# Flying office-cleaning robot with an arm

## Who and why
- Our crews clean multi-storey offices at night. Floor robots stop at stairs and can't clear a phone or cup from their path.
- We need a floor-cleaning robot that flies between storeys and picks up small things with an arm. We build and service our own equipment.

## What it must do
- Sweep, vacuum and mop hard floors in one pass.
- Keep three kinds of vacuumed waste apart, at least 60 ml each.
- Carry at least 120 ml of water.
- Drive at 0.25 m/s or more, and cross 4 mm door strips.
- Lift 0.2 kg, the weight of a phone, with a reach of at least 500 mm from the arm's root. Grip things up to 70 mm wide.
- Hover for at least 4 minutes on a charge, with thrust at least 1.6 times the loaded weight.

## Limits
- Parked: no more than 680 × 680 mm in plan and 600 mm high, to pass doors and desks.
- Mass: 4.7 kg with battery, without water or payload.
- Indoors, 10 to 30 °C, wet floors.

## Safety
- No finger reaches a moving flight blade: ISO 13857, for people from 14 years on.
- A person can stop it at the machine and from a distance, even if its software hangs.

## Our dock
- It charges 22.2 V lithium packs through two pads under the front, 88 mm apart.
- It fills water at the rear, on the centreline, 118 mm above the floor and 287 mm behind the pads.

## Volume and cost
- 40 robots a year.
- Parts for one robot: 4,500 euros at most.
- Tooling for the whole series: 6,000 euros at most.
- Wearing parts and drives can be changed in our workshop.

# The design

## Clean on wheels, fly only when needed

Hovering takes about 1.67 kW by my estimate, so a robot that cleaned in the air would work for minutes. This one cleans on two driven wheels and a castor. It flies only to change storeys or reach high places.

I size the lift for 5.77 kg with cables and water, plus 0.2 kg of payload: 59 N. The arm's worst case is level, straight and loaded.

## Four fans outside a round cleaner

Fans above the cleaner would blow onto its deck. I keep the body at 356 mm across and set four ducts round it, so their outlets stay almost fully open. The outline is 608 mm square. A 680 mm outline would take propellers of about 240 mm and save roughly a sixth of the hover power, less what the larger ducts weigh. I take 200 mm and keep 36 mm a side for steering error.

At 18,000 rpm, with an assumed thrust coefficient of 0.17, one fan gives 0.17 × 1.2 × 300² × 0.2⁴ = 29.4 N. Screen and grille cost about a tenth, which leaves 106 N for four.

The extended arm adds about 3 N m about the centre. Over one fan, that fan carries 59/4 + 3/0.543 = 20 N of its 26.5 N. Its torque may then reach 0.43 N m, against 0.4 rated and 0.58 peak, so this pose is for short moves.

Each spar is a 20 × 15 × 1 mm box tube of aluminium 6061-T6, clamped between two 1.5 mm plates. The outermost clamping bolt lies 169.5 mm from the fan's axis. There 29.4 N makes 5.0 N m, or about 19 MPa beside the bolt hole.

## Keeping fingers from the blades

A bare guard with widely spaced spokes would let a hand through. A bought wire screen with 8 mm squares lies under the aluminium spokes, about 17 mm above the blades; the standard asks 15 mm. Below, a grille with 7.8 mm slots has its outer face about 22 mm from them, and the standard asks 20 mm. The grille is sintered in one with the duct's liner and keeps its 0.8 mm wall round.

## An arm with its motors inside the tube

The shoulder ball is 44 mm across, but its braked motor is 107 mm long and can't lie across the joint. Both joint motors are 22 mm in diameter, so they lie inside the 30 mm upper arm tube and turn the joints through 15:30 bevel gears.

The shoulder needs about 2.5 N m: 1.1 from 0.2 kg at 559 mm, 0.7 from the upper arm and 0.7 from forearm and hand. Motor and gears give 1.8 × 2, less losses: 3.3 N m. The elbow needs about 0.6 N m and has 1.3. Spring brakes hold both without current.

Yaw carries little weight when the robot is level. At 10° of tilt it needs 2.5 × sin 10° = 0.43 N m, and the servo is rated at 0.7. Its two 6803 bearings stand 22 mm apart and take 2.5/0.022 = 114 N each, under a fifth of their static rating. The wrist has 0.3 N m; a phone held 80 mm off its middle asks 0.16.

One worm turns both fingers at 24:1, and its 4° lead holds the grip without current. At 35% efficiency, 0.04 N m gives about 5 N at each tip. Two rubber contacts with a friction of 0.6 then hold 6 N against the phone's 2 N.

## One air path, three bins

Three flaps would need three drives or a linkage. Instead, one drum on a small servo opens one of three ports. Air passes the 150 mm roller, the drum, a bin, the HEPA filter and the blower, and leaves by the side louvres. Each bin holds about 36 × 57 × 36.8 mm, or 75 ml, behind its weir. Bins and filter come out together in a rear drawer.

The mop floats under light springs, 6 mm up and 2 mm down. The wheels hang on sprung swing arms, and rubber buffers take the landing. Each wheel motor gives 0.35/0.035 = 10 N at the tyre. A 4 mm strip asks about 0.27 N m at a wheel carrying 16.8 N, and about 16 N in all to push the castor over. The two driven tyres carry 33.6 N, so that push needs a friction of 16/33.6 = 0.48. A wet floor may not give it: grip is to be tested there, and the tyres need a softer tread if they slip.

## What 40 a year allows

A 10,000 euro injection mould would break the tooling limit and add 250 euros to each robot in the first year. Shells, pan, ducts, joint balls and drawer are therefore PA12, sintered without tools. The process asks for 0.2 mm of play in bonded and sliding fits, and for ways to let the powder out.

The dome is vacuum-formed ABS and the cap polycarbonate, as both are open, shallow shapes. Frame plates, guards and motor plates are laser-cut aluminium. The yaw housing, axles and motor seats are turned, because they must run true. The wheels' swing arms are milled from aluminium, because PA12 would creep under the robot's weight. Tank and bins are printed in resin. Dome and cap each need a simple form, and the rubber side brush and floor lips need small tools.

Motors, propellers, bevel gears, bearings, sensors, filter and battery are bought.

## Power, cables and water

The 22.2 V, 8 Ah pack holds 178 Wh. Hover draws about 75 A and full thrust up to 240 A; battery and fan switch are rated for 280 A, the main plug for 200 A, or 280 A for 10 s. The fan switch lies between the frame plates, and the motor wires run inside the spars.

Stop button and radio stop lie in series and cut the fan switch and the three 12 V rails without software. The arm needs only a four-core bus, which loops round each joint's hub. A 4 mm hose runs from tank to pump and on to the mop.

## Building and opening it

The pan takes sensors, castor, pump, mop and wheels, then shells, suction housing, tank, floor board and battery. The airframe is bolted together aside and held by four bolts from below, so the whole top lifts off for service. Dome, scanner and cap follow. The arm plugs into its column and is locked by two set screws. The fans come next; four screws release each guard. Roller, drawer and mop pad go in after them, and the main plug last.

## Check against the brief

- **Parked size:** met, 608 × 608 × 527 mm.
- **Mass:** missed. I estimate 5.6 kg with cables against 4.7. Battery (1.04 kg), lift motors (0.46 kg) and arm motors (0.28 kg) are the heaviest bought parts. A pack for just 4 minutes would save only about 0.2 kg, so I ask the buyer: is 5.6 kg acceptable, or which function may go?
- **Payload:** the drives meet it by calculation on every arm axis, up to 10° of tilt; the grip and the plastic joints are to be tested.
- **Reach and grip:** met, 569 mm and an opening of 80 mm. Backward, the controller stops the shoulder at 45° from upright, about 4 mm before the upper arm would meet the scanner's turret.
- **Thrust:** 106/59 = 1.8 by estimate, to be tested.
- **Hover:** 0.8 × 178 Wh / 1.67 kW = 5.1 minutes by estimate, to be tested.
- **Speed:** met, 490°/s on a wheel radius of 35 mm gives 0.30 m/s against 0.25.
- **Door strips:** to be tested. With swing arms of PA12 on plain seats, the body's sag would use about 1.5 mm of the mop's 6 mm lift, and creep could use nearly all of it. The arms are therefore aluminium, and ribs in the pan tie each arm's fork to its buffer's seat; that adds about 0.05 kg. The pan and the rubber buffers still creep, and 4 mm of lift must stay, so the lift must be measured again after weeks of standing.
- **Cleaning and surroundings:** side brushes, roller and mop follow one another in one pass; their result, and work on wet floors at 10 to 30 °C, are to be tested.
- **Waste and water:** met by volume, 75 ml a bin and about 150 ml. The filter lies 2 mm above the bins, and an open gap there would let some fine dust cross from bin to bin. Two bars of the filter's gasket, 5 mm wide, therefore seal on the bins' walls, and the filter's pleats run along them, or dust would pass underneath. Suction through a third of the filter is to be tested.
- **Blade guarding:** met below, where the 7.8 mm slots may stray by 0.15 mm and still stay under 8. Not yet shown above: 8 mm is the widest square that the standard allows at 15 mm, and a wider one asks 25 mm. The mesh must be ordered with 8 mm as its largest opening, tolerance included, or finer. Stiffness under a finger is to be tested.
- **Stops:** met on the floor by the circuit, missed in flight, where a stop drops the robot. In the air, both stops must first order a landing, and a timer outside the software then cut the fans, or at once if the flight controller gives no sign of life. I still have to work out the timer's length for the longest descent, the sign of life, and how the circuit tells flight from floor. A hung controller still lets it fall, so barriers must keep people from under its path.
- **Dock:** met, with pads 2 × 44 = 88 mm apart under the front, the filling port on the centreline 118 mm above the floor and 177 + 110 = 287 mm behind them, and a 22.2 V pack.
- **Volume:** served by processes with little or no tooling.
- **Cost and tooling:** not costed. Sintering, laser cutting and stock drives serve both limits, but neither is shown: the parts list, and the forms and rubber tools, must be priced before release.
- **Workshop service:** met. Wheel modules come out by a pin, the arm's bonded joints release with heat, and changing the sorter's servo means cutting its bonded drum loose and fitting a new drum.

At full thrust the blade tips run at π × 0.2 × 300 = 188 m/s, so flight is loud. Even in otherwise empty offices this stays open for the crew on site: the noise must be measured and ear protection chosen to suit.

The model that follows doesn't have the landing stop yet, and that holds up every flight. The release for cleaning waits until the mop's lift has been measured after weeks of standing.

design.py (build123d, millimetres) builds the pieces and their assembly, and ends with product, the parts list, where each made piece names the folder of its shop programs. Its other words: bodies: what moves as one, the first standing still; joins: how the copies of a body hold; joints: a tree, each at 0 in the pose drawn; stops: copies that meet at the end of a range; couples: gears, screws, belts and cables; rolls: how it runs on the floor; springs: their two ends; cables: drawn only; order: each copy with the way it comes from, and how far; show: about six seconds of the product at work; along: threaded on before the wire is fixed; bends: pressed aside as the other moves; yearly: how many are made in a year; spec: the ratings, loads, sizes and flows of such a product; drives: what moves each axis; tools: tool points with their payload; balances: it walks, flies, swims or balances. Part 1 of 5:

FILE: design.py
"""Flying cleaning robot: a wheeled floor cleaner with four ducted fans, and a four-axis arm with a gripper. The front is -y."""
import functools
import math

from build123d import *


# ---- Body
BODY_R, WAIST_Z, DOME_RISE, DOME_POWER = 178, 74, 77, 2.5  # the skin is a superellipse
SEAM_Z, LIGHT_T, CROWN_Z, SKIN = 94, 3, 145, 1.5
LIGHT_R, LIGHT_W = 177, 8
DOME_Z = SEAM_Z + LIGHT_T
DOME_RIM = DOME_Z + 0.2  # clear of the light line
DOME_OPEN_R, DOME_YAW_D = 58, 30
CAP_Z, CAP_R, CAP_FLAT_R, CAP_BALL_R = 177, 90, 34, 131
CAP_OPEN_D, NECK_HOLE_D, NECK_HOLE_Y = 42, 34, -69.5
TURRET_R, TURRET_Z, LID_R, LID_Z, HALO_Z, HALO_T = 33.5, 195, 28, 200, 187, 2.6
TURRET_PCR, LIDAR_Z = 25.5, 156
BUMPER_R, BUMPER_Z, BUMPER_T, BUMP, BUMPER_LEAD = 175, 53, 10, 3, 1  # the front bumper leads, so that it bottoms before the camera is touched
GROOVE_R, GROOVE_LOW, GROOVE_HIGH = 169, 42, 64
BUMP_X, BUMP_WALL_Y, BUMP_SEAT_Y, BUMP_SWITCH_Y = 44, -154, -172, -144.5
CAMERA_Y, CAMERA_Z, CAMERA_D, CAMERA_RING_R, CAMERA_RING_T = -179.5, 78, 32, 16.8, 2.3
LAMP_ANGLE, LAMP_Z = 15.5, 76
LOUVRE_ANGLE, LOUVRE_R, LOUVRE_L, LOUVRE_H, LOUVRE_Z, LOUVRE_PITCH = 6, 180, 54, 4.5, 69.5, 11
TANK_W, TANK_FRONT, TANK_BACK, TANK_LOW, TANK_TOP = 72, 134, 177, 73, 132
SPIGOT_Y, FILL_Z = 142, 118
RIM_ANGLES, RIM_Z, RIM_D = (-28, 63), 76, 10  # range sensors round the rim
BOWL_CLIFFS, BOWL_CLIFF_R, BOWL_CLIFF_Z = (-81, 35), 156, 35  # cliff sensors ahead of the castor and behind the wheels
STOP_ANGLE, STOP_D, KEY_ANGLE, KEY_W, KEY_H, KEY_SCREW_X = -9, 16, 24, 30, 16, 19  # stop button, well clear of the ducts, and main plug, on the left flank
PANEL_Z, PANEL_IN, PANEL_OUT = 79, 172, 178.5

# ---- Floor deck
FLOOR, WALL, PAN_R, PAN_TOP = 10, 1.4, 146, 24
DECK = FLOOR + WALL
LUG_R, LUG_ANGLES = 139.5, (-76, -32, 0, 58)
PILOT_2, PILOT_3 = 1.8, 2.4  # for tapping screws 2.2 and 2.9
FREE_2, FREE_3 = 2.6, 3.4
BOND = SLIP = 0.2  # play of what is bonded or slid into a sintered piece, whose sizes stray by 0.15
WHEEL_D, WHEEL_W, WHEEL_X, WHEEL_Y, RIM_OF_WHEEL = 70, 18, 109, 25, 60
AXLE_Z, SWING, SWING_X, SWING_T, DROP = WHEEL_D / 2, 45, 99, 7, 12
PIVOT_Y, TAIL_SPRING, TAIL_STOP, TAIL_H, PIVOT_PIN = WHEEL_Y + SWING, 13.5, 24, 12, 24
RISE, BUFFER_D, BUFFER_H = 6.5, 9, 12  # on landing a wheel rises 5 mm against its rubber buffer
BUFFER_PRESS = 2  # the free buffer stands so far above the underside of the arm's tail, and makes up for what pan, arm and pivot give under the robot's weight
WHEEL_BEARING_D, WHEEL_BEARING_W, SWING_BOSS, HUB_DEEP = 11, 5, 15, 15  # 685 bearing
SHAFT_PLAY = 0.02  # the wheel motor's shaft is ground so much under size: its bearing slides on, and no press bears on the gearbox
CASTOR_Y, CASTOR_TRAIL, CASTOR_D, CASTOR_W, CASTOR_TOP, CASTOR_PITCH, MOUNT_D, MOUNT_H = -108, 10, 44, 14, 52, 26, 8, 8
CASTOR_ROOM = 3  # round the castor's wheel, which leans on its rubber mounts at a sill
ROLLER_Y, ROLLER_D, ROLLER_L, ROLLER_SLIDE, FLAP_W, FLAP_T = -38, 50, 150, 9, 13.5, 1
FLAP_PRESS, MOUTH_W, LIP_FOOT, DOG_AF, DOG_L = 1, 43, 6, 9, 9
ROLLER_Z, HOOD_R, HOOD_X, HOOD_OPEN_X = ROLLER_D / 2 - FLAP_PRESS, 26, 78, -83
BRUSH_X, BRUSH_Y, BRUSH_Z, BRUSH_R, POD_D = 76, -142, 20.5, 43, 18
DRUM_Y, DRUM_R, AIR_LOW, AIR_HIGH, AIR_W, PORT_W, PORT_ANGLE, INLET_ANGLE = 44.5, 22, 20, 42, 38, 16, 57, 86
BIN_Y, BIN_L, BIN_W, BIN_PITCH, BIN_TOP, WINDOW_W, WEIR_Z, BIN_KEY = 112, 70, 38, 38.4, 57.5, 32, 52, 5
FILTER_W, FILTER_L, FILTER_T, FILTER_KEY, GASKET_T, SEAL_T, PLENUM_Z, PLENUM_BACK = 121, 76.5, 10, 4, 3, 4, 82, 130
FILTER_Z = BIN_TOP + GASKET_T * 2 / 3  # the well's rails squeeze the filter's gasket by a third
RAIL_Z = FILTER_Z + FILTER_T
WELL_W, WELL_FRONT, WELL_BACK, WELL_TOP = 125, 69.5, 148, 71
DRAWER_LOW, DRAWER_TOP, DRAWER_WALL, SEAL_GAP = 13, 67, 1.2, 2.9  # the latches squeeze both seals of the drawer by a good quarter
BAY_X, STRIKE_X, LATCH_Y, LATCH_H, BARB, LATCH_TRAVEL, PULL_RIB_X = 67, 72, 168, 12, 1.4, 3.2, 40
BLOWER_Y, BLOWER_D, BLOWER_H, BLOWER_PCR = 97, 58, 24, 33
MOP_W, MOP_FRONT, MOP_BACK, MOP_T, MOP_Z, NOZZLE = 176, 57, 135, 1.6, 2.4, (-56, 62)
MOP_POST_X, MOP_POST_D, MOP_POST_TOP, MOP_TOWER_TOP, MOP_SCREW_Z, MOP_SINK, SKID_X, SKID_L = 72, 6.5, 34, 54, 28, 2, 66, 15
MOP_Y, MOP_LIFT = (MOP_FRONT + MOP_BACK) / 2, FLOOR - MOP_Z - MOP_T
PUMP_AT, PUMP_TURN, UV_L, UV_W = (-114, -30), 90, 90, 10
BATTERY_L, BATTERY_W, BATTERY_H, BATTERY_Z, BATTERY_ROOM = 165, 72, 39, 52.5, 2  # the pack may be 2 mm over size, and swell by a tenth
PAD_T, SIDE_PAD_T = 6, 3
BOARD_Y, BOARD_Z, BOARD_L, BOARD_W, BOARD_T = -104, 67, 116, 64, 1.6
both = lambda *points: [(s * x, y) for x, y in points for s in (1, -1)]
BOARD_HOLES = both((50, 26), (50, -26))
GUARD_SCREWS, MOP_POSTS = both((61, -71), (61, -5)), both((MOP_POST_X, MOP_Y))
HOUSING_SCREWS, TANK_SCREWS = both((38, -73), (26, 20), (68, 82)), both((32, 126))
CLIFFS, CONTACTS, FLOW_AT = both((112, -62)), both((44, -110)), (100, -82)
BLOWER_ANGLES, SCENT_AT, SCENT_H = (-20, 200), (48, 114), 20

# ---- Frame and fans
FAN_PITCH, DIAGONALS = 384, (45, 135, 225, 315)
FAN_R = FAN_PITCH / math.sqrt(2)
SPAR_W, SPAR_H, SPAR_T, SPAR_Z = 20, 15, 1, DOME_Z
SPAR_IN, SPAR_OUT, BOLT_IN, BOLT_MID, BOLT_OUT, BOLT_TIP, WIRE_HOLE, WIRE_HOLE_D = 66, 243, 72, 93, 102, 229, 152, 10
PLATE_T, SPAR_TOP = 1.5, SPAR_Z + SPAR_H
PLATE_Z, TOP_Z = SPAR_Z - PLATE_T, SPAR_TOP + PLATE_T
DUCT_R, THROAT_R, DUCT_LOW, LIP_Z, LIP_T, DUCT_WALL = 107, 101.5, 96, 145.5, 5.25, 1
LINER_WALL = 0.8  # the grille keeps it round
SPOKE_W, SPOKE_Z, SPOKE_H, SPOKE_R, GUARD_RING_R, GUARD_RING_T, GUARD_PCR = 4.6, 147, 3, 106, 65.5, 2, 103.8
SPOKE_SEAT_W = SPOKE_W + 2.4
SCREEN_R, SCREEN_OPENING, SCREEN_WIRE, SCREEN_EYE_D = 104, 8, 0.5, 10  # fine black wire under the spokes; ISO 13857 allows squares of 8 at 15 from the blades
SCREEN_Z = SPOKE_Z - SCREEN_WIRE
GRILLE_Z, GRILLE_H, GRILLE_BAR, GRILLE_RINGS = 94.5, 2, 1, 8  # closes the duct below; ISO 13857 allows slots of 8 at 20 from the blades
GRILLE_RIBS, GRILLE_RIB_H, VANE_ANGLES = 18, 5, (0, 100, 260)
MOTOR_Z, MOTOR_H, MOTOR_PCD, PROP_PITCH = 87.5, 31.5, 19, 12  # outrunner 3115
MOTOR_PLATE_T, MOTOR_PLATE_PCR, MOTOR_RING_D, MOTOR_RING_H = 2, 24.5, 42, 9
MOTOR_RING_R = MOTOR_RING_D / 2 + 2.5  # outside
TIP_GAP, HUB_D, HUB_H, CONE_H, CONE_AF, BLADE_PITCH = 1.5, 26, 8.5, 16.5, 22, 152
ROTOR_ANGLES = (60, 97, 27, 92)
STACK, STANDOFF_H, WING_X, WING_HOLES = 30.5, 6, 78, both((25, 36), (25, -36))

# ---- Arm
SHOULDER_Y, SHOULDER_Z, UPPER_L, FORE_L = -72, 182, 340, 154
YAW, LEAN, FOLD, ROLL, SPLAY = -37.5, 17, 121.5, 52, 8  # the parked pose
SHOULDER_R, ELBOW_R, TUBE_D, TUBE_T, FORE_D, WRIST_D = 22, 20, 30, 0.8, 27, 23.5
BAND, GAP, CHAMBER_R, AXLE_D, AXLE_L, AXLE_END = 6, 0.3, 17.3, 6, 28, 13
SHOULDER_LIP, ELBOW_LIP = 18.5, 17.3  # under the band the caps' necks end in a land of 1 mm, so far from the ball's centre
UPPER_RELIEF, FORE_RELIEF = 20, 10  # flats in the crook let the elbow fold to 150 degrees
CROOK_Y = 10.3  # across the flat the elbow's band keeps its inner leg, so far from the arm's axis; it folds into a groove of the caps
SEAT_Z, SEAT_D, SEAT_T, NOSE_D, NOSE_Z, FITTING_L = 36, 23.5, 7, 17.4, 21.5, 56
KEY_D, KEY_DEEP = 3, 2.5  # keys that clock the arm's bonded joints
GEAR_D, GEAR_PCD, GEAR_PILOT, GEAR_SHAFT = 22, 17, 12, 5  # planetary gear motors
PINION_N, CROWN_N, FACE_W, CROWN_BACK, CROWN_PCR = 15, 30, 5, 10, 7.5  # bevel gears of module 1
SPIGOT_D, COLUMN_D, COLUMN_TOP, COLUMN_LOW, JOURNAL_D, HUB_SEAT_D, COLUMN_BORE = 18, 24, 156, 98, 17, 14, 9  # the neck under the ball
NECK_H = 4  # the shoulder's caps carry on the column's outline so far, as a full collar between their spigot and the band
YAW_TOP, YAW_D, YAW_FLANGE_D, YAW_FLANGE_T, YAW_PCR, YAW_ANGLES = 139, 30, 48, 2, 20.5, (15, 165, 235, 305)
LOCK_Z, LOCK_ANGLES, LOCK_L, PLUG_L, SOCKET_L = 152.5, (292, 336), 6, 8, 12  # the set screws and the socket that the arm goes into
BEARING_D, BEARING_W, YAW_N, YAW_GEAR_Z, YAW_GEAR_W = 26, 5, 24, 104, 6  # 6803 bearings, gears of module 1
SERVO_Y = SHOULDER_Y + YAW_N
SERVO = dict(length=40.4, width=20, ears=54.5, holes=both((24.75, 5), (24.75, -5)), hole=3.4, up=10, down=26.7, axis=10.1, collar=(13, 1.6), spline=(5.9, 3.8))
MICRO = dict(length=22.8, width=12.2, ears=32.3, holes=both((13.9, 0)), hole=2.4, up=6.8, down=15.9, axis=6.1, collar=(11.6, 4), spline=(4.8, 3))
MICRO_Z = 57
CUFF_D, CUFF_L, SLEEVE_D, BULKHEAD_Z, SPINDLE_D, WRIST_BEARING_D, WRIST_BEARING_W = 28, 23.5, 20.8, 134, 19.05, 25.4, 4
PALM_Z, PALM_L, PALM_W = 178, 36, 27
PALM_H, CEILING = 18, 5
FINGER_W, FINGER_T, FINGER_L, KNUCKLE_X, KNUCKLE_Z, KNUCKLE_R = 15, 5.5, 36, 9.5, -15, 6.8
PAD_D, PAD_X, PAD_ZS = 4, -3.5, (-32.7, -17)  # rubber rolls at the finger's tip and heel: all four lie flat on 8 mm
WORM_M, WORM_D, WORM_L, WORM_END, WHEEL_N, WHEEL_FACE, KNUCKLE_BORE, DRIVE_PIN = 0.5, 7, 10, -2.85, 24, 4, 2.05, (2.4, -2.4)
WHEEL_SLOT, SLOT_END = WHEEL_FACE + 0.2, 4.5  # the worm wheel's slot ends square in the finger's back, so far from the pivot
THRUST_Z = KNUCKLE_Z + WORM_END - 1.05  # the worm's end bears on a cross pin when the fingers grip
HAND_BOARD_L, HAND_BOARD_W, HAND_BOARD_Z, HAND_BOARD_Y = 42, 18, 66, -1.5

LOW, HIGH, CUT = (Align.CENTER, Align.CENTER, Align.MIN), (Align.CENTER, Align.CENTER, Align.MAX), Mode.SUBTRACT
sin, cos, tan = (lambda a, f=f: f(math.radians(a)) for f in (math.sin, math.cos, math.tan))
polar = lambda r, a: (r * cos(a), r * sin(a))


# ---- Features that many pieces share
def block(x0, x1, y0, y1, z0, z1, mode=Mode.ADD):
    with Locations(((x0 + x1) / 2, (y0 + y1) / 2, (z0 + z1) / 2)):
        Box(abs(x1 - x0), abs(y1 - y0), abs(z1 - z0), mode=mode)


def posts(points, d, z0, z1, mode=Mode.ADD):
    """Upright bosses, or holes."""
    with Locations(*[(x, y, min(z0, z1)) for x, y in points]):
        Cylinder(d / 2, abs(z1 - z0), align=LOW, mode=mode)


def boss(d, z0, z1, mode=Mode.ADD):
    posts([(0, 0)], d, z0, z1, mode)


def rod(a, b, d, mode=Mode.ADD):
    """A boss or a hole from point a to point b."""
    with Locations(Plane(a, z_dir=Vector(b) - Vector(a))):
        Cylinder(d / 2, (Vector(b) - Vector(a)).length, align=LOW, mode=mode)


def outline(points, plane=Plane.XZ):
    with BuildSketch(plane) as sketch:
        Polygon(*points, align=None)
    return sketch.sketch


def d_section(d, flat, plane):
    """A shaft's section, with its flat toward +x."""
    with BuildSketch(plane) as sketch:
        Circle(d / 2)
        with Locations((flat, 0)):
            Rectangle(d, d, align=(Align.MIN, Align.CENTER), mode=CUT)
    return sketch.sketch


def turned(profile):
    """A round piece from its half section, as (radius, z)."""
    with BuildPart() as piece:
        revolve(outline(profile), Axis.Z)
    return piece.part


def ring(bore, d, z0, z1):
    return turned([(bore / 2, z0), (d / 2, z0), (d / 2, z1), (bore / 2, z1)])


def hose_tail(place, length):
    """Barbed, for a hose of 4 x 2.5; it stands along the z of its place, with a bore through the wall behind it."""
    add(place * turned([(0, -0.5), (2.5, -0.5), (2.5, 0.5), (1.6, 1.4), (1.6, length - 3), (1.9, length - 3), (1.4, length), (0, length)]))
    with Locations(place):
        boss(1.5, -WALL - 0.1, length, CUT)


def skin_r(z):
    return BODY_R * (1 - ((z - WAIST_Z) / DOME_RISE) ** DOME_POWER) ** (1 / DOME_POWER)


def skin_line(inset=0.0, low=DOME_Z):
    """Points (r, z) on the dome from its rim to its flat crown, inset inside the skin."""
    first, last = (math.degrees(math.asin(((z - WAIST_Z) / DOME_RISE) ** (DOME_POWER / 2))) for z in (low, CROWN_Z))
    points = []
    for k in range(13):
        t = first + (last - first) * (k / 12) ** 1.3
        u, v = cos(t) ** (2 / DOME_POWER), sin(t) ** (2 / DOME_POWER)
        normal = Vector(u ** (DOME_POWER - 1) / BODY_R, v ** (DOME_POWER - 1) / DOME_RISE).normalized()
        points.append((BODY_R * u - inset * normal.X, WAIST_Z + DOME_RISE * v - inset * normal.Y))
    return points


@functools.cache
def dome_body(inset=0.0):
    line = skin_line(inset, DOME_Z - 9)
    with BuildPart() as body:
        with BuildSketch(Plane.XZ):
            with BuildLine():
                Spline(*line)
                Polyline(line[-1], (0, line[-1][1]), (0, line[0][1]), line[0])
            make_face()
        revolve(axis=Axis.Z)
    return body.part


@functools.cache
def cap_body(inset=0.0):
    centre, r = CAP_Z - math.sqrt(CAP_BALL_R**2 - CAP_FLAT_R**2), CAP_BALL_R - inset
    with BuildPart() as body:
        with BuildSketch(Plane.XZ):
            with Locations((0, centre)):
                Circle(r)
            with Locations((0, CROWN_Z - 6)):
                Rectangle(r, CAP_Z - inset - CROWN_Z + 6, align=Align.MIN, mode=Mode.INTERSECT)
        revolve(axis=Axis.Z)
    return body.part


# ---- Body: covers
def make_dome():
    with BuildPart() as dome:
        add(dome_body())
        add(dome_body(SKIN), mode=CUT)
        split(bisect_by=Plane.XY.offset(DOME_RIM), keep=Keep.TOP)
        with BuildSketch(Plane.XY.offset(DOME_Z - 1)):
            Circle(DOME_OPEN_R)  # under the cap
            with Locations((0, SHOULDER_Y + DOME_YAW_D / 2)):
                SlotCenterToCenter(DOME_YAW_D, DOME_YAW_D, rotation=90)
            with PolarLocations(BOLT_IN, 4, 45):
                Circle(2)
            with PolarLocations(DOME_NOTCH_R, 4, 45):
                RectangleRounded(40, SPAR_W + 2, 3.5, align=(Align.MIN, Align.CENTER))
            with Locations((0, TANK_FRONT - 2)):
                RectangleRounded(TANK_W + 2, 60, 3.5, align=(Align.CENTER, Align.MIN))
        extrude(amount=CROWN_Z, mode=CUT)
    return dome.part


DOME_NOTCH_R = round(skin_r(SPAR_TOP + 3))  # where the notches for the spars end


def make_cap():
    with BuildPart() as cap:
        add(cap_body())
        add(cap_body(SKIN), mode=CUT)
        boss(2 * CAP_R, CROWN_Z, CAP_Z + 1, Mode.INTERSECT)
        boss(CAP_OPEN_D, CROWN_Z, CAP_Z, CUT)
        posts([(0, NECK_HOLE_Y)], NECK_HOLE_D, CROWN_Z, CAP_Z, CUT)
        posts([*TURRET_SCREWS, TURRET_WIRE], 3, CROWN_Z, CAP_Z, CUT)
    return cap.part


TURRET_SCREWS = [polar(TURRET_PCR, a) for a in (0, 90, 180, 270)]
LIDAR_SCREWS, TURRET_WIRE = [(-14, -14), (14, 14)], polar(29.5, 45)


HALO_SEAT = 2  # a light ring is cut flat so far behind its middle
TURRET_WALL = [(TURRET_R - 1.5, TURRET_Z), (TURRET_R - 0.5, TURRET_Z - 1), (TURRET_R - 0.5, HALO_Z - HALO_SEAT), (TURRET_R + 0.5, HALO_Z - HALO_SEAT), (TURRET_R + 0.5, CAP_Z)]
TURRET_ROOM_R, TURRET_FLOOR, TURRET_LIP = TURRET_R - 2, CAP_Z + 2, TURRET_Z - 2


def make_turret_window():
    """Black to the eye and clear to the scanner's infrared."""
    with BuildPart() as turret:
        revolve(outline([*TURRET_WALL, (CAP_OPEN_D / 2, CAP_Z), (CAP_OPEN_D / 2, TURRET_FLOOR), (TURRET_ROOM_R, TURRET_FLOOR), (TURRET_ROOM_R, TURRET_LIP), (LID_R, TURRET_LIP), (LID_R, TURRET_Z)]), Axis.Z)
        posts([*TURRET_SCREWS, TURRET_WIRE], FREE_2, CAP_Z, TURRET_FLOOR, CUT)
    return turret.part


LID_BEVEL = [(LID_R - 1.5, LID_Z), (LID_R + 0.8, LID_Z - 2)]
LID_SPIGOT = [(LID_R + 0.8, TURRET_Z), (LID_R - 0.1, TURRET_Z), (LID_R - 0.1, TURRET_LIP)]
LID_ROOM, LID_POINT = [(LID_R - 1.7, TURRET_LIP), (LID_R - 1.7, LID_Z - 3), (5, LID_Z - 3)], LID_Z - 3 + 5 * tan(20)  # with the drill's point


def make_turret_lid():
    return turned([(0, LID_Z), *LID_BEVEL, *LID_SPIGOT, *LID_ROOM, (0, LID_POINT)])


def light_ring(r, z, tube_r, bore_r):
    with BuildPart() as halo:
        with Locations((0, 0, z)):
            Torus(r, tube_r)
        boss(2 * bore_r, z - 5, z + 5, CUT)
        split(bisect_by=Plane.XY.offset(z - HALO_SEAT), keep=Keep.TOP)
    return halo.part


TURRET_RING, CAMERA_RING = (TURRET_R, HALO_Z, HALO_T, TURRET_R - 0.4), (CAMERA_RING_R, 0, CAMERA_RING_T, CAMERA_D / 2 - 0.5)


def make_turret_light():
    return light_ring(*TURRET_RING)


def make_lidar_stand():
    foot = CROWN_Z + 2
    with BuildPart() as stand:
        with BuildSketch(Plane.XY.offset(LIDAR_Z - 2)):
            Circle(TURRET_PCR + 4)
            Circle(9, mode=CUT)
        extrude(amount=2)
        for a in DIAGONALS:
            leg = [(26, LIDAR_Z), (52, LIDAR_Z), (BOLT_IN - 6, foot), (BOLT_IN + 5, foot), (BOLT_IN + 5, CROWN_Z), (BOLT_IN - 12, CROWN_Z), (50, LIDAR_Z - 4), (26, LIDAR_Z - 4)]
            extrude(outline(leg, Plane.XZ.rotated((0, 0, a))), 4.5, both=True)
        posts([polar(BOLT_IN, a) for a in DIAGONALS], FREE_3, CROWN_Z, foot, CUT)
        posts(TURRET_SCREWS, 6, LIDAR_Z, CAP_Z - SKIN)
        posts(TURRET_SCREWS, PILOT_2, LIDAR_Z - 2, CAP_Z, CUT)
        posts(LIDAR_SCREWS, 2.9, LIDAR_Z - 2, LIDAR_Z, CUT)
    return stand.part


def make_light_guide():
    """The cyan line round the body, in two halves; it is flipped for the other side."""
    with BuildPart() as guide:
        with BuildSketch():
            Circle(LIGHT_R)
            Circle(LIGHT_R - LIGHT_W, mode=CUT)
            Polygon((0.2, -200), (200, -200), (200, 200), (TANK_W / 2 + 1, 200), (TANK_W / 2 + 1, 0), (0.2, 0), align=None, mode=Mode.INTERSECT)
        extrude(amount=LIGHT_T)
    return guide.part


radial = lambda angle, z=0: Rot(0, 0, angle) * Pos(0, 0, z)
LOUVRE_ROWS = [LOUVRE_Z + k * LOUVRE_PITCH for k in range(4)]
BOWL_SENSORS = [polar(BOWL_CLIFF_R, a) for a in BOWL_CLIFFS]
panel = lambda angle: Location(Plane((*polar(PANEL_OUT, angle), PANEL_Z), x_dir=(*polar(1, angle + 90), 0), z_dir=(*polar(1, angle), 0)))
STOP_PANEL, KEY_PANEL, PANEL_T = panel(STOP_ANGLE), panel(KEY_ANGLE), PANEL_OUT - PANEL_IN


@functools.cache
def half_shell():
    """The white bowl under the light line, with the groove that the bumper lies in."""
    waist = [(BODY_R - 1, GROOVE_HIGH), (BODY_R, WAIST_Z), (skin_r(SEAM_Z), SEAM_Z)]
    bowl = [(PAN_R + 2, PAN_TOP), (161, 31), (GROOVE_R + 1, GROOVE_LOW)]
    with BuildPart() as shell:
        with BuildSketch(Plane.XZ):
            with BuildLine():
                Spline(*bowl)
                Polyline(bowl[2], (GROOVE_R, GROOVE_LOW), (GROOVE_R, GROOVE_HIGH), waist[0])
                Spline(*waist)
                inner = [(waist[2][0] - WALL, SEAM_Z - WALL), (BODY_R - 1.5, RIM_Z + 7), (BODY_R - 1.5, RIM_Z - 7), (waist[0][0] - WALL, GROOVE_HIGH + WALL)]
                hollow = [(GROOVE_R - WALL, GROOVE_LOW - 0.5), (164.6, 36.4), (160, 32.1), (154, 28.2), (PAN_R + 1.5, PAN_TOP + WALL)]
                Polyline(waist[2], (LIGHT_R - LIGHT_W, SEAM_Z), (LIGHT_R - LIGHT_W, SEAM_Z - WALL), *inner, (GROOVE_R - WALL, GROOVE_HIGH + WALL), *hollow, (PAN_R - WALL, PAN_TOP + WALL), (PAN_R - WALL, PAN_TOP), bowl[0])
            make_face()
        revolve(axis=Axis.Z)
        for a in LUG_ANGLES:  # lugs and their ribs
            with Locations(radial(a)):
                block(LUG_R - 4, PAN_R + 1, -4.5, 4.5, PAN_TOP, PAN_TOP + 2)
        for a in (-50, -14, 20, 45):
            extrude(outline([(PAN_R, PAN_TOP + 1), (160.3, 31.7), (GROOVE_R - 0.7, GROOVE_LOW - 1), (GROOVE_R - 0.7, GROOVE_HIGH), (GROOVE_R - 5, GROOVE_HIGH), (GROOVE_R - 7, GROOVE_LOW)], Plane.XZ.rotated((0, 0, a))), 0.6, both=True)
        posts([polar(LUG_R, a) for a in LUG_ANGLES], FREE_3, PAN_TOP, PAN_TOP + 2, CUT)
        posts([(BRUSH_X, BRUSH_Y)], POD_D + 0.8, PAN_TOP - 1, GROOVE_LOW - 2, CUT)
        rod((BUMP_X, BUMP_WALL_Y, BUMPER_Z), (BUMP_X, 1.5 - GROOVE_R + 3, BUMPER_Z), 14)  # guide of the bumper
        rod((BUMP_X, BUMP_WALL_Y - 4, BUMPER_Z), (BUMP_X, -GROOVE_R, BUMPER_Z), 11, CUT)
        rod((BUMP_X, BUMP_WALL_Y, BUMPER_Z), (BUMP_X, -GROOVE_R, BUMPER_Z), 5.6, CUT)
        block(BUMP_X - 5, BUMP_X + 5, BUMP_WALL_Y - 1, BUMP_WALL_Y + 14, BUMPER_Z - 8, BUMPER_Z - 6)  # shelf of its switch
        rod((0, CAMERA_Y + 13, CAMERA_Z), (0, CAMERA_Y + 5, CAMERA_Z), CAMERA_D - 0.2)
        rod((0, -160, CAMERA_Z), (0, -190, CAMERA_Z), CAMERA_D - 3, CUT)
        rod((0, CAMERA_Y + 5, CAMERA_Z), (0, -190, CAMERA_Z), CAMERA_D + 0.4, CUT)
        block(-TANK_W / 2 - 0.5, TANK_W / 2 + 0.5, 150, 190, PAN_TOP, DOME_Z, CUT)
        block(BAY_X, STRIKE_X, 152, LATCH_Y + 3, BUMPER_Z - BUMPER_T + 1, BUMPER_Z + BUMPER_T - 1)  # striker of the drawer's latch
        block(BAY_X, BAY_X + BARB + 0.7, 158, LATCH_Y, BUMPER_Z - LATCH_H / 2 - 0.5, BUMPER_Z + LATCH_H / 2 + 0.5, CUT)
        block(-BAY_X, BAY_X, 120, 190, PAN_TOP - 1, TANK_LOW, CUT)  # the drawer's bay
        with BuildPart():  # seats of the cliff sensors
            posts(BOWL_SENSORS, RIM_D + 3.4, PAN_TOP, BOWL_CLIFF_Z)
            revolve(outline([(0, 24.7), (147.7, 24.7), (154, 27.5), (160.5, 31.5), (165, 35.8), (0, 35.8)]), Axis.Z, mode=Mode.INTERSECT)
        posts(BOWL_SENSORS, RIM_D + BOND, PAN_TOP - 1, BOWL_CLIFF_Z, CUT)
        for z in LOUVRE_ROWS[:3]:
            with Locations(radial(LOUVRE_ANGLE, z)):
                block(160, 190, -LOUVRE_L / 2 + 0.85, LOUVRE_L / 2 - 0.85, -LOUVRE_H / 2 - 0.1, LOUVRE_H / 2 + (0.1 if z < LOUVRE_ROWS[2] else 1), CUT)
        for a in RIM_ANGLES:
            rod((*polar(170, a), RIM_Z), (*polar(190, a), RIM_Z), RIM_D + BOND, CUT)
        split(bisect_by=Plane.YZ, keep=Keep.TOP)
    return shell.part


def make_left_shell():
    with BuildPart() as shell:
        add(half_shell())
        rod((*polar(170, LAMP_ANGLE - 90), LAMP_Z), (*polar(190, LAMP_ANGLE - 90), LAMP_Z), 5 + BOND, CUT)
        with Locations(STOP_PANEL):
            boss(STOP_D + 7, -PANEL_T, 0)
            boss(STOP_D + 0.3, -PANEL_T, 0, CUT)
        with Locations(KEY_PANEL):
            block(-KEY_SCREW_X - 4, KEY_SCREW_X + 4, -KEY_H / 2 - 2, KEY_H / 2 + 2, -PANEL_T, 0)
            block(-KEY_W / 2 - SLIP, KEY_W / 2 + SLIP, -KEY_H / 2 - SLIP, KEY_H / 2 + SLIP, -PANEL_T, 0, CUT)
            posts(both((KEY_SCREW_X, 0)), PILOT_2, -PANEL_T, -1, CUT)
    return shell.part


def make_right_shell():
    with BuildPart() as shell:
        add(mirror(half_shell(), Plane.YZ, mode=Mode.PRIVATE))
    return shell.part


def bumper_arc(start, span, foot, lead=0):
    """A length of the bumper's hollow section from the angle start, whose edges reach in to the radius foot."""
    with BuildSketch(Plane.XZ.rotated((0, 0, start))) as section:
        for t, mode in ((BUMPER_T, Mode.ADD), (BUMPER_T - WALL, CUT)):
            with Locations((BUMPER_R + lead - 10, BUMPER_Z)):
                SlotCenterToCenter(20, 2 * t, mode=mode)
        with Locations((foot, BUMPER_Z)):
            Rectangle(30, 30, align=(Align.MIN, Align.CENTER), mode=Mode.INTERSECT)
    with BuildPart() as arc:
        revolve(section.sketch, Axis.Z, span)
    return arc.part


def make_bumper():
    """From the front bumper to the drawer's bay; it is flipped for the other side."""
    with BuildPart() as bumper:
        add(bumper_arc(-44.9, 115, GROOVE_R + 0.05))
        split(bisect_by=Plane.YZ.offset(STRIKE_X + BOND), keep=Keep.TOP)
    return bumper.part


def make_front_bumper():
    with BuildPart() as bumper:
        add(bumper_arc(-134, 88, GROOVE_R + BUMP, BUMPER_LEAD))
        for x in (BUMP_X, -BUMP_X):  # spring seats and guide pins
            with BuildPart():
                block(x - 4.5, x + 4.5, BUMP_SEAT_Y, -BUMPER_R - BUMPER_T, BUMPER_Z - 4, BUMPER_Z + 4)
                with Locations((0, 0, BUMPER_Z)):
                    Torus(BUMPER_R + BUMPER_LEAD, BUMPER_T - WALL / 2, mode=Mode.INTERSECT)
            rod((x, BUMP_SEAT_Y, BUMPER_Z), (x, BUMP_WALL_Y, BUMPER_Z), 5)
            rod((x, BUMP_WALL_Y - 8, BUMPER_Z), (x, BUMP_WALL_Y, BUMPER_Z), PILOT_2, CUT)
        rod((0, -160, CAMERA_Z), (0, -190, CAMERA_Z), 2 * (CAMERA_RING_R + CAMERA_RING_T) + 1, CUT)
    return bumper.part


def make_louvre():
    """A bar that stands out of the flank; the exhaust leaves by the two slots in its face."""
    with BuildPart() as louvre:
        block(LOUVRE_R - 11, LOUVRE_R, -LOUVRE_L / 2 + 1, LOUVRE_L / 2 - 1, -LOUVRE_H / 2, LOUVRE_H / 2)
        block(LOUVRE_R - 3.8, LOUVRE_R, -LOUVRE_L / 2, LOUVRE_L / 2, -LOUVRE_H / 2, LOUVRE_H / 2)
        for y in (-1, 1):
            block(LOUVRE_R - 12, LOUVRE_R, y * 0.5, y * (LOUVRE_L / 2 - 2.2), 1 - LOUVRE_H / 2, LOUVRE_H / 2 - 1, CUT)
    return louvre.part


def make_top_louvre():
    with BuildPart() as louvre:
        low = LOUVRE_ROWS[3] - LOUVRE_H / 2
        block(LOUVRE_R - 4.5, LOUVRE_R - 0.5, -LOUVRE_L / 2, LOUVRE_L / 2, low, low + LOUVRE_H)
        for y in (-14, 14):  # its feet on the dome
            block(160, LOUVRE_R - 2, y - 4, y + 4, low, low + 2)
        add(Rot(0, 0, 180) * dome_body(-0.1), mode=CUT)
    return louvre.part


BEZEL_R = CAMERA_D / 2
BEZEL_FRONT = [(BEZEL_R - 0.6, 1), (BEZEL_R - 0.6, -HALO_SEAT), (BEZEL_R, -HALO_SEAT)]
BEZEL_BACK = [(BEZEL_R, -5), (BEZEL_R - 1.65, -5), (BEZEL_R - 1.65, -13)]
BEZEL_BORE = [(BEZEL_R - 1.9, 1), (BEZEL_R - 1.9, -0.5), (BEZEL_R - 3.2, -0.5), (BEZEL_R - 3.2, -3), (8.5, -7), (7.1, -7), (7.1, -13)]


def make_camera_bezel():
    """Along z, which points out of the robot from the plane of the light ring."""
    return turned([*BEZEL_FRONT, *BEZEL_BACK, *BEZEL_BORE[::-1]])


def make_camera_light():
    return light_ring(*CAMERA_RING)


def tank_floor(play):
    with BuildSketch(Plane.XY.offset(TANK_LOW)) as sketch:
        with Locations((0, (TANK_FRONT + TANK_BACK) / 2)):
            RectangleRounded(TANK_W - 1.6 - play, TANK_BACK - TANK_FRONT - 1.6 - play, 1.7)
    return sketch.sketch


def make_tank_floor():
    with BuildPart() as floor:
        extrude(tank_floor(BOND), WALL)
    return floor.part


def make_water_tank():
    """Open below until its floor is bonded in."""
    half = TANK_W / 2
    with BuildPart() as tank:
        block(-half, half, TANK_FRONT, TANK_BACK, TANK_LOW, TANK_TOP)
        fillet(tank.edges() - tank.edges().group_by(Axis.Z)[0], 2.5)
        block(WALL - half, half - WALL, TANK_FRONT + WALL, TANK_BACK - WALL, TANK_LOW + WALL, TANK_TOP - WALL, CUT)
        extrude(tank_floor(0), WALL, mode=CUT)
        block(-0.5, 0.5, TANK_FRONT + 1, TANK_BACK - 14, TANK_LOW + 6, TANK_TOP - 1)  # baffle
        for x, y in TANK_SCREWS:  # ears
            s = math.copysign(1, x)
            block(x - 8 * s, x + 4 * s, y - 4, TANK_FRONT + 1, PLENUM_Z, PLENUM_Z + 3)
            extrude(outline([(y - 4, PLENUM_Z + 3), (TANK_FRONT + 1, PLENUM_Z + 3), (TANK_FRONT + 1, PLENUM_Z + 24)], Plane.YZ.offset(x - 6.8 * s)), 1.2, both=True)
        posts(TANK_SCREWS, FREE_3, PLENUM_Z, PLENUM_Z + 3, CUT)
        hose_tail(Location(Plane((-half, SPIGOT_Y, TANK_LOW + 5), z_dir=(-1, 0, 0))), 7)
        rod((0, TANK_BACK - 3, FILL_Z), (0, TANK_BACK, FILL_Z), 9.4, CUT)  # squeezes the valve that the dock fills it by
        rod((0, TANK_BACK - 3, TANK_TOP - 4), (0, TANK_BACK, TANK_TOP - 4), 1, CUT)  # vent
    return tank.part


# ---- Floor deck
PILLARS, PILLAR_HEAD = [polar(BOLT_OUT, a) for a in DIAGONALS], 4  # four bolts up the pillars hold the whole top, which lifts off battery and floor deck
LUGS = both(*[polar(LUG_R, a) for a in LUG_ANGLES])
BOARD_POSTS = [(x, BOARD_Y + y) for x, y in BOARD_HOLES]
CASTOR_HOLES = both((CASTOR_PITCH / 2, CASTOR_PITCH / 2), (CASTOR_PITCH / 2, -CASTOR_PITCH / 2))
CASTOR_SCREWS, CASTOR_ROOF = [(x, CASTOR_Y + y) for x, y in CASTOR_HOLES], CASTOR_TOP + MOUNT_H
PUMP_SCREWS = [(PUMP_AT[0] + x, PUMP_AT[1] + y) for x, y in (polar(13, PUMP_TURN + a) for a in (90, 270))]
SPRING_X, SPRING_Z = SWING_X + SWING_T / 2, AXLE_Z - TAIL_H / 2
BUFFER_Z = SPRING_Z + BUFFER_PRESS - BUFFER_H
ARM_RING, DROP_SWITCH_Y = 14, WHEEL_Y + 18
PIN_X = SWING_X - 10
PIN_SCREWS = both((PIN_X + PIVOT_PIN + 2, PIVOT_Y))  # a screw across the bore keeps each swing pin in
MOP_SCREWS = [Location(Plane((x, y + 8, MOP_SCREW_Z), z_dir=(0, 1, 0))) for x, y in MOP_POSTS]


def rib(a, b, top, thick=WALL):
    """Stands on the deck between two points."""
    a, b = Vector(*a, DECK), Vector(*b, DECK)
    with Locations(Plane((a + b) / 2, x_dir=b - a, z_dir=(0, 0, 1))):
        Box((b - a).length, thick, top - DECK, align=LOW)

def make_base_pan():
    with BuildPart() as pan:
        revolve(outline([(0, FLOOR), (PAN_R - 2, FLOOR), (PAN_R, FLOOR + 2), (PAN_R, PAN_TOP), (PAN_R - WALL, PAN_TOP), (PAN_R - WALL, DECK + 1.2), (PAN_R - 2.6, DECK), (0, DECK)]), Axis.Z)
        for a in DIAGONALS:  # ribs that lead the landing load into the pillars
            extrude(outline([(BOLT_OUT, DECK), (BOLT_OUT + 14, DECK), (BOLT_OUT + 4, 50), (BOLT_OUT, 50)], Plane.XZ.rotated((0, 0, a))), 0.7, both=True)
        rib((0, CASTOR_Y), (0, 0.7 - PAN_R), PAN_TOP, 12)
        for s, front, rear in zip((1, -1), PILLARS[:1:-1], PILLARS):
            stop = (s * SPRING_X, PIVOT_Y + TAIL_STOP)
            rib((0, CASTOR_Y), front, PAN_TOP - 2)
            rib((s * 72, PIVOT_Y), (s * 90, PIVOT_Y), AXLE_Z - 3)
            rib((s * 72, PIVOT_Y), (s * math.sqrt((PAN_R - 0.7) ** 2 - PIVOT_Y**2), PIVOT_Y), PAN_TOP - 2)
            rib(rear, stop, FLOOR + 9)
            rib(stop, polar(PAN_R - 0.7, math.degrees(math.atan2(*stop[::-1]))), FLOOR + 9)
            for x0, x1 in ((PIN_X - 1.5, SWING_X - 5.3), (SWING_X + SWING_T + 0.3, PIN_X + PIVOT_PIN + 5.5)):  # fork of the swing arm
                block(s * x0, s * x1, PIVOT_Y - 5, PIVOT_Y + 5, DECK, AXLE_Z + 6)
            ties = (SWING_X - 6.5, SWING_X + SWING_T + 3.5)
            for x, top in zip(ties, (AXLE_Z + 6, PAN_TOP - 2)):  # ribs that tie the fork to the buffer's seat
                rib((s * x, PIVOT_Y + 4), (s * x, stop[1]), top, 2)
            rib((s * ties[0], stop[1]), (s * ties[1], stop[1]), FLOOR + 9)
            rod((s * (PIN_X - 0.1), PIVOT_Y, AXLE_Z), (s * (PIN_X + PIVOT_PIN + 6), PIVOT_Y, AXLE_Z), 4 + SLIP, CUT)
            rod((s * (PIN_X - 2), PIVOT_Y, AXLE_Z), (s * PIN_X, PIVOT_Y, AXLE_Z), 2.5, CUT)  # the pin is pushed out from here
            block(s * (SKID_X - 2.2), s * (SKID_X + 2.2), MOP_FRONT - SKID_L - 1, MOP_FRONT, FLOOR, DECK, CUT)
            block(s * SWING_X, s * (SWING_X + SWING_T), WHEEL_Y - 6, WHEEL_Y + 6, DECK, AXLE_Z - SWING * sin(DROP) - ARM_RING)  # drop stop
            block(s * (WHEEL_X - 1.5), s * (WHEEL_X + WHEEL_W + 1.5), WHEEL_Y - 33, WHEEL_Y + 34, FLOOR, DECK + 0.1, CUT)
        posts(PIN_SCREWS, PILOT_3, AXLE_Z - 5, AXLE_Z + 6, CUT)
        posts(both((SPRING_X, PIVOT_Y + TAIL_STOP)), BUFFER_D, DECK, BUFFER_Z)  # seat of the landing buffer
        posts(both((SPRING_X, PIVOT_Y + TAIL_SPRING)), 6.4, DECK, DECK + 4)
        posts(PILLARS, 10, DECK, PLATE_Z)
        posts(PILLARS, 6.6, FLOOR, PLATE_Z - PILLAR_HEAD, CUT)
        posts(PILLARS, FREE_3, FLOOR, PLATE_Z, CUT)
        posts(BOARD_POSTS, 7, DECK, BOARD_Z)
        posts(BOARD_POSTS, 4.2, FLOOR, BOARD_Z - 11, CUT)
        posts(BOARD_POSTS, PILOT_3, BOARD_Z - 12, BOARD_Z, CUT)
        posts(LUGS, 7, DECK, PAN_TOP)
        posts(LUGS, PILOT_3, PAN_TOP - 10, PAN_TOP, CUT)
        posts(GUARD_SCREWS + PUMP_SCREWS, 8, DECK, FLOOR + 10)
        posts(GUARD_SCREWS, 4, FLOOR, FLOOR + 6, CUT)
        posts(MOP_POSTS, MOP_POST_D + 3.3, DECK, MOP_TOWER_TOP + WALL)  # towers that guide the mop
        for place in MOP_SCREWS:
            with Locations(place):
                boss(5.5, -5, 0)
                boss(PILOT_2, -8, 0, CUT)
        posts(MOP_POSTS, MOP_POST_D + 0.5, FLOOR, MOP_TOWER_TOP, CUT)
        posts(MOP_POSTS, 3, FLOOR, MOP_TOWER_TOP + WALL, CUT)
        posts(PUMP_SCREWS, PILOT_3, DECK, FLOOR + 10, CUT)
        posts(HOUSING_SCREWS, FREE_3, FLOOR, DECK, CUT)
        well = CASTOR_TRAIL + CASTOR_D / 2 + CASTOR_ROOM
        posts([(0, CASTOR_Y)], 2 * (well + WALL), DECK, CASTOR_ROOF + 2.5)
        posts([(0, CASTOR_Y)], 2 * well, FLOOR, CASTOR_ROOF, CUT)
        posts(CASTOR_SCREWS, FREE_3, CASTOR_ROOF, CASTOR_ROOF + 2.5, CUT)
        pods = both((BRUSH_X, BRUSH_Y))  # pods of the side brush motors
        for x, y in pods:
            with Locations(radial(math.degrees(math.atan2(y, x)))):
                block(PAN_R - 1, math.hypot(x, y), -6, 6, BRUSH_Z - 4, PAN_TOP)
        posts(pods, POD_D, BRUSH_Z - 1.5, 34)
        posts(pods, POD_D, BRUSH_Z - 5, BRUSH_Z - 1.5, CUT)
        for place in BRUSH_MOUNTS:
            with Locations(place):
                block(-6.2, 6.2, -5.2, 5.2, -20, 0, CUT)
                boss(4.4, 0, 2, CUT)
                posts(both((4.5, 0)), 1.9, 0, 2, CUT)
        block(HOOD_OPEN_X - ROLLER_SLIDE, HOOD_X, ROLLER_Y - HOOD_R, ROLLER_Y + HOOD_R, FLOOR, DECK, CUT)
        block(-WELL_W / 2 - WALL - 0.3, WELL_W / 2 + WALL + 0.3, WELL_FRONT - WALL - 0.3, PAN_R, FLOOR, PAN_TOP, CUT)
        block(-UV_L / 2, UV_L / 2, -UV_W / 2, UV_W / 2, FLOOR, DECK, CUT)
        posts(CLIFFS + [FLOW_AT], RIM_D + BOND, FLOOR, DECK, CUT)
        posts(CONTACTS, 4, FLOOR, DECK, CUT)
        hose_tail(Pos(*NOZZLE, DECK), 8)
        posts([(0, DRUM_Y)], 8, DECK, AIR_LOW - WALL - 0.3)
        posts([(0, DRUM_Y)], 4.5, DECK + 1, AIR_LOW, CUT)
    return pan.part


BRUSH_MOUNTS = [Pos(x, y, BRUSH_Z) * Rot(0, 0, math.degrees(math.atan2(y, x)) + 90) * Rot(180, 0, 0) for x, y in both((BRUSH_X, BRUSH_Y))]
BLOWER_SCREWS = [(x, BLOWER_Y + y) for x, y in (polar(BLOWER_PCR, a) for a in BLOWER_ANGLES)]
MICRO_POSTS = [(x - MICRO["length"] / 2 + MICRO["axis"], DRUM_Y) for x, _ in MICRO["holes"]]
motor_holes = lambda pcd=GEAR_PCD: [polar(pcd / 2, a) for a in DIAGONALS]
ROLLER_MOUNT = Location(Plane((HOOD_X + 3, ROLLER_Y, ROLLER_Z), x_dir=(0, 0, 1), z_dir=(-1, 0, 0)))
DRAWER_X, DRAWER_FRONT, FACE_X, FACE_Y = WELL_W / 2 - 0.3, WELL_FRONT + SEAL_GAP, BAY_X - 0.7, WELL_BACK + SEAL_GAP
BIN_XS, BIN_LOW = [k * BIN_PITCH for k in (-1, 0, 1)], DRAWER_LOW + DRAWER_WALL


def make_suction_housing():
    """The air's way in one piece: roller hood, throat, sorter, three ports, the drawer's well and the plenum. It also cradles the battery."""
    half, side, tip = WELL_W / 2, BATTERY_W / 2 + BATTERY_ROOM, BATTERY_L / 2 + BATTERY_ROOM
    with BuildPart() as housing:
        for t, mode in ((WALL, Mode.ADD), (0, CUT)):
            start, end = (HOOD_OPEN_X, HOOD_X + 3) if t else (HOOD_OPEN_X - ROLLER_SLIDE, HOOD_X)
            with BuildSketch(Plane.YZ.offset(start)) as hood:
                with Locations((ROLLER_Y, ROLLER_Z - 10)):
                    SlotCenterToCenter(20, 2 * (HOOD_R + t), rotation=90)
                with Locations((ROLLER_Y, DECK)):
                    Rectangle(80, 80, align=(Align.CENTER, Align.MIN), mode=Mode.INTERSECT)
            extrude(hood.sketch, end - start, mode=mode)
            block(-AIR_W / 2 - t, AIR_W / 2 + t, ROLLER_Y, DRUM_Y, AIR_LOW - t, AIR_HIGH + t, mode)
            posts([(0, DRUM_Y)], 2 * (DRUM_R + t), DECK, AIR_HIGH + t, mode)
            with BuildSketch(Plane.XY.offset(AIR_LOW - t)) as ports:
                with Locations((0, DRUM_Y)):
                    with PolarLocations(0, 3, 90 - PORT_ANGLE, 2 * PORT_ANGLE, endpoint=True):
                        Rectangle(70, PORT_W + 2 * t, align=(Align.MIN, Align.CENTER))
                Rectangle(WELL_W, 2 * WELL_FRONT, mode=Mode.INTERSECT)
            extrude(ports.sketch, AIR_HIGH - AIR_LOW + 2 * t, mode=mode)
            block(-half - t, half + t, WELL_FRONT - t, WELL_BACK - WALL + t, DECK - t, WELL_TOP + t, mode)
            block(-half - t, half + t, WELL_FRONT - t, PLENUM_BACK + t, WELL_TOP, PLENUM_Z - WALL + t, mode)
            if t:
                block(-FACE_X, FACE_X, WELL_BACK - WALL, WELL_BACK, FLOOR, WELL_TOP + WALL)  # the mouth's rim
                for s in (1, -1):
                    block(s * half, s * FACE_X, 104, 124, DECK, DECK + 2)  # rests on the pan
                    block(s * 17.5, s * 26, ROLLER_Y - 2, side + 2, BATTERY_Z - 4, BATTERY_Z)  # battery rails, on the throat's walls
                    block(s * AIR_W / 2, s * (AIR_W / 2 + WALL), ROLLER_Y, side - 3, AIR_HIGH, BATTERY_Z - 4)
                    block(s * 26, s * 34, side - 8, side + 2, BATTERY_Z - 4, BATTERY_Z)
                    block(s * 26, s * (tip + 3), -32, -18, BATTERY_Z - 4, BATTERY_Z)
                    block(s * 23, s * 34, side, side + 2, BATTERY_Z, BATTERY_Z + 13)  # lips round the battery
                    block(s * 46, s * 58, -side - 2, -side, BATTERY_Z - 2, BATTERY_Z + 13)
                    block(s * tip, s * (tip + 3), -32, -18, BATTERY_Z, BATTERY_Z + 13)
                    for (x, y), (u, v) in zip(HOUSING_SCREWS[::2], ((38, ROLLER_Y - HOOD_R), (14, 29), (half, 82))):
                        rib((s * x, y), (s * u, v), DECK + 10, 2.8)
                posts(HOUSING_SCREWS, 7, DECK, DECK + 11)
                posts(MICRO_POSTS, 4.6, AIR_HIGH, MICRO_Z - 2.5)
        block(-half, half, WELL_BACK - WALL, WELL_BACK, DRAWER_LOW, RAIL_Z, CUT)
        for s in (1, -1):  # runners under the drawer, and rails that hold the filter down
            block(s * 49, s * 51, WELL_FRONT, WELL_BACK - WALL, DECK, DRAWER_LOW)
            block(s * (half - 5.5), s * half, WELL_FRONT, WELL_BACK - WALL, RAIL_Z, WELL_TOP)
        posts(BLOWER_SCREWS + TANK_SCREWS, 7, PLENUM_Z - 9, PLENUM_Z)
        posts(BLOWER_SCREWS + TANK_SCREWS, PILOT_3, PLENUM_Z - 8, PLENUM_Z, CUT)
        posts([(0, BLOWER_Y)], 28, PLENUM_Z - 3, PLENUM_Z, CUT)
        with Locations((*SCENT_AT, PLENUM_Z)):  # slit, barbed peg of the scent cartridge, in the exhaust
            add(turned([(0, 0), (3.8, 0), (3.8, SCENT_H + 0.2), (4.45, SCENT_H + 0.7), (3.2, SCENT_H + 4), (0, SCENT_H + 4)]))
            block(-1.5, 1.5, -5, 5, 2, SCENT_H + 4, CUT)
            for s in (1, -1):
                block(-5, 5, s * 2.5, s * 5, 2, SCENT_H + 4, CUT)
        posts(HOUSING_SCREWS, PILOT_3, DECK, DECK + 10, CUT)
        posts(MICRO_POSTS, PILOT_2, MICRO_Z - 11, MICRO_Z, CUT)
        posts([(0, DRUM_Y)], 8.6, AIR_HIGH, AIR_HIGH + 3, CUT)
        with Locations(ROLLER_MOUNT):
            boss(GEAR_PILOT + 0.2, 0, 3, CUT)
            posts(motor_holes(), 2.3, 0, 3, CUT)
    return housing.part


def make_sorting_drum():
    """A shutter that leaves one of the three ports open. It is bonded on the servo's spline, and its foot turns in the pan."""
    r = DRUM_R - 0.4
    with BuildPart() as drum:
        boss(2 * r, AIR_LOW - WALL, AIR_HIGH - 0.4)
        boss(2 * (r - WALL), AIR_LOW, AIR_HIGH - 0.4 - WALL, CUT)
        block(-PORT_W / 2, PORT_W / 2, 0, r, AIR_LOW, AIR_HIGH - 0.4 - WALL, CUT)
        extrude(outline([(0, 0), *(polar(2 * r, 270 + s * INLET_ANGLE / 2) for s in (-1, 1))], Plane.XY.offset(AIR_LOW)), AIR_HIGH - 0.4 - WALL - AIR_LOW, dir=(0, 0, 1), mode=CUT)
        boss(4, DECK + 2, AIR_LOW)
        boss(8, AIR_HIGH - 1, MICRO_Z - 11.1)
        boss(MICRO["spline"][0] + BOND, MICRO_Z - 14, MICRO_Z, CUT)
    return drum.part


def make_drawer():
    """Carries the three bins, with the filter as their lid. It comes out at the rear when its two latches are pinched."""
    inner, front, latch = DRAWER_X - DRAWER_WALL, DRAWER_FRONT + DRAWER_WALL, FACE_X - 0.3
    bins_x, bins_y = BIN_PITCH + BIN_W / 2 + 0.4, BIN_L / 2 + 0.4
    with BuildPart() as pull:  # it carries on the bumper's line
        add(bumper_arc(74, 32, GROOVE_R))
        for s in (1, -1):
            extrude(outline([(FACE_Y, 30), (FACE_Y, 66), (164, BUMPER_Z + 9.5), (173, BUMPER_Z + 9), (173, BUMPER_Z - 9), (164, BUMPER_Z - 9.5)], Plane.YZ.offset(s * PULL_RIB_X)), 0.7, both=True)
    with BuildPart() as drawer:
        block(-DRAWER_X, DRAWER_X, DRAWER_FRONT, FACE_Y, DRAWER_LOW, DRAWER_TOP)
        block(-FACE_X, FACE_X, FACE_Y, FACE_Y + WALL, FLOOR, WELL_TOP + WALL)
        block(-inner, inner, front, FACE_Y, BIN_LOW, BIN_TOP - WALL, CUT)
        block(-bins_x, bins_x, BIN_Y - bins_y, BIN_Y + bins_y, BIN_TOP - WALL, BIN_TOP, CUT)
        extrude(filter_outline(0.8, Plane.XY.offset(BIN_TOP).shift_origin((0, BIN_Y, BIN_TOP))), DRAWER_TOP - BIN_TOP, mode=CUT)
        block(-bins_x, bins_x, front, BIN_Y - bins_y, AIR_LOW - WALL, AIR_HIGH + WALL)  # spouts that reach the bins
        for x in BIN_XS:
            block(x - WINDOW_W / 2, x + WINDOW_W / 2, DRAWER_FRONT, BIN_Y, AIR_LOW, AIR_HIGH, CUT)
            block(x - 4, x + 4, BIN_Y + bins_y - BIN_KEY, FACE_Y, BIN_LOW, BIN_LOW + BIN_KEY - 0.4)  # a bin that is turned round stands up on this key
        add(pull.part)
        for s in (1, -1):
            arm = [(latch - WALL, FACE_Y), (latch, FACE_Y), (latch, LATCH_Y - 6), (BAY_X + BARB, LATCH_Y - 1), (BAY_X + BARB, LATCH_Y), (latch, LATCH_Y), (latch, LATCH_Y + 11), (latch - WALL, LATCH_Y + 11)]
            stop = [(PULL_RIB_X, FACE_Y), (latch - WALL - LATCH_TRAVEL / 2, FACE_Y), (latch - WALL - LATCH_TRAVEL, LATCH_Y + 5), (PULL_RIB_X, LATCH_Y + 5)]  # a web that the pinched latch bottoms on
            for corners, high in ((arm, LATCH_H), (stop, WALL)):
                extrude(outline([(s * x, y) for x, y in corners], Plane.XY.offset(BUMPER_Z)), high / 2, both=True)
    return drawer.part


def make_waste_bin():
    x, y = BIN_W / 2, BIN_L / 2
    with BuildPart() as tub:
        block(-x, x, -y, y, BIN_LOW, BIN_TOP)
        fillet(tub.edges().filter_by(Axis.Z), 2)
        block(1 - x, x - 1, 1 - y, y - 1, BIN_LOW + 1, BIN_TOP, CUT)
        block(-WINDOW_W / 2, WINDOW_W / 2, -y, 2 - y, AIR_LOW, AIR_HIGH, CUT)
        block(1 - x, x - 1, 11 - y, 12 - y, BIN_LOW, WEIR_Z)  # weir that keeps the waste from falling back
        block(-5.5, 5.5, y - BIN_KEY - 1, y, BIN_LOW, BIN_LOW + BIN_KEY + 1)
        block(-4.5, 4.5, y - BIN_KEY, y, BIN_LOW, BIN_LOW + BIN_KEY, CUT)  # for the drawer's key
    return tub.part
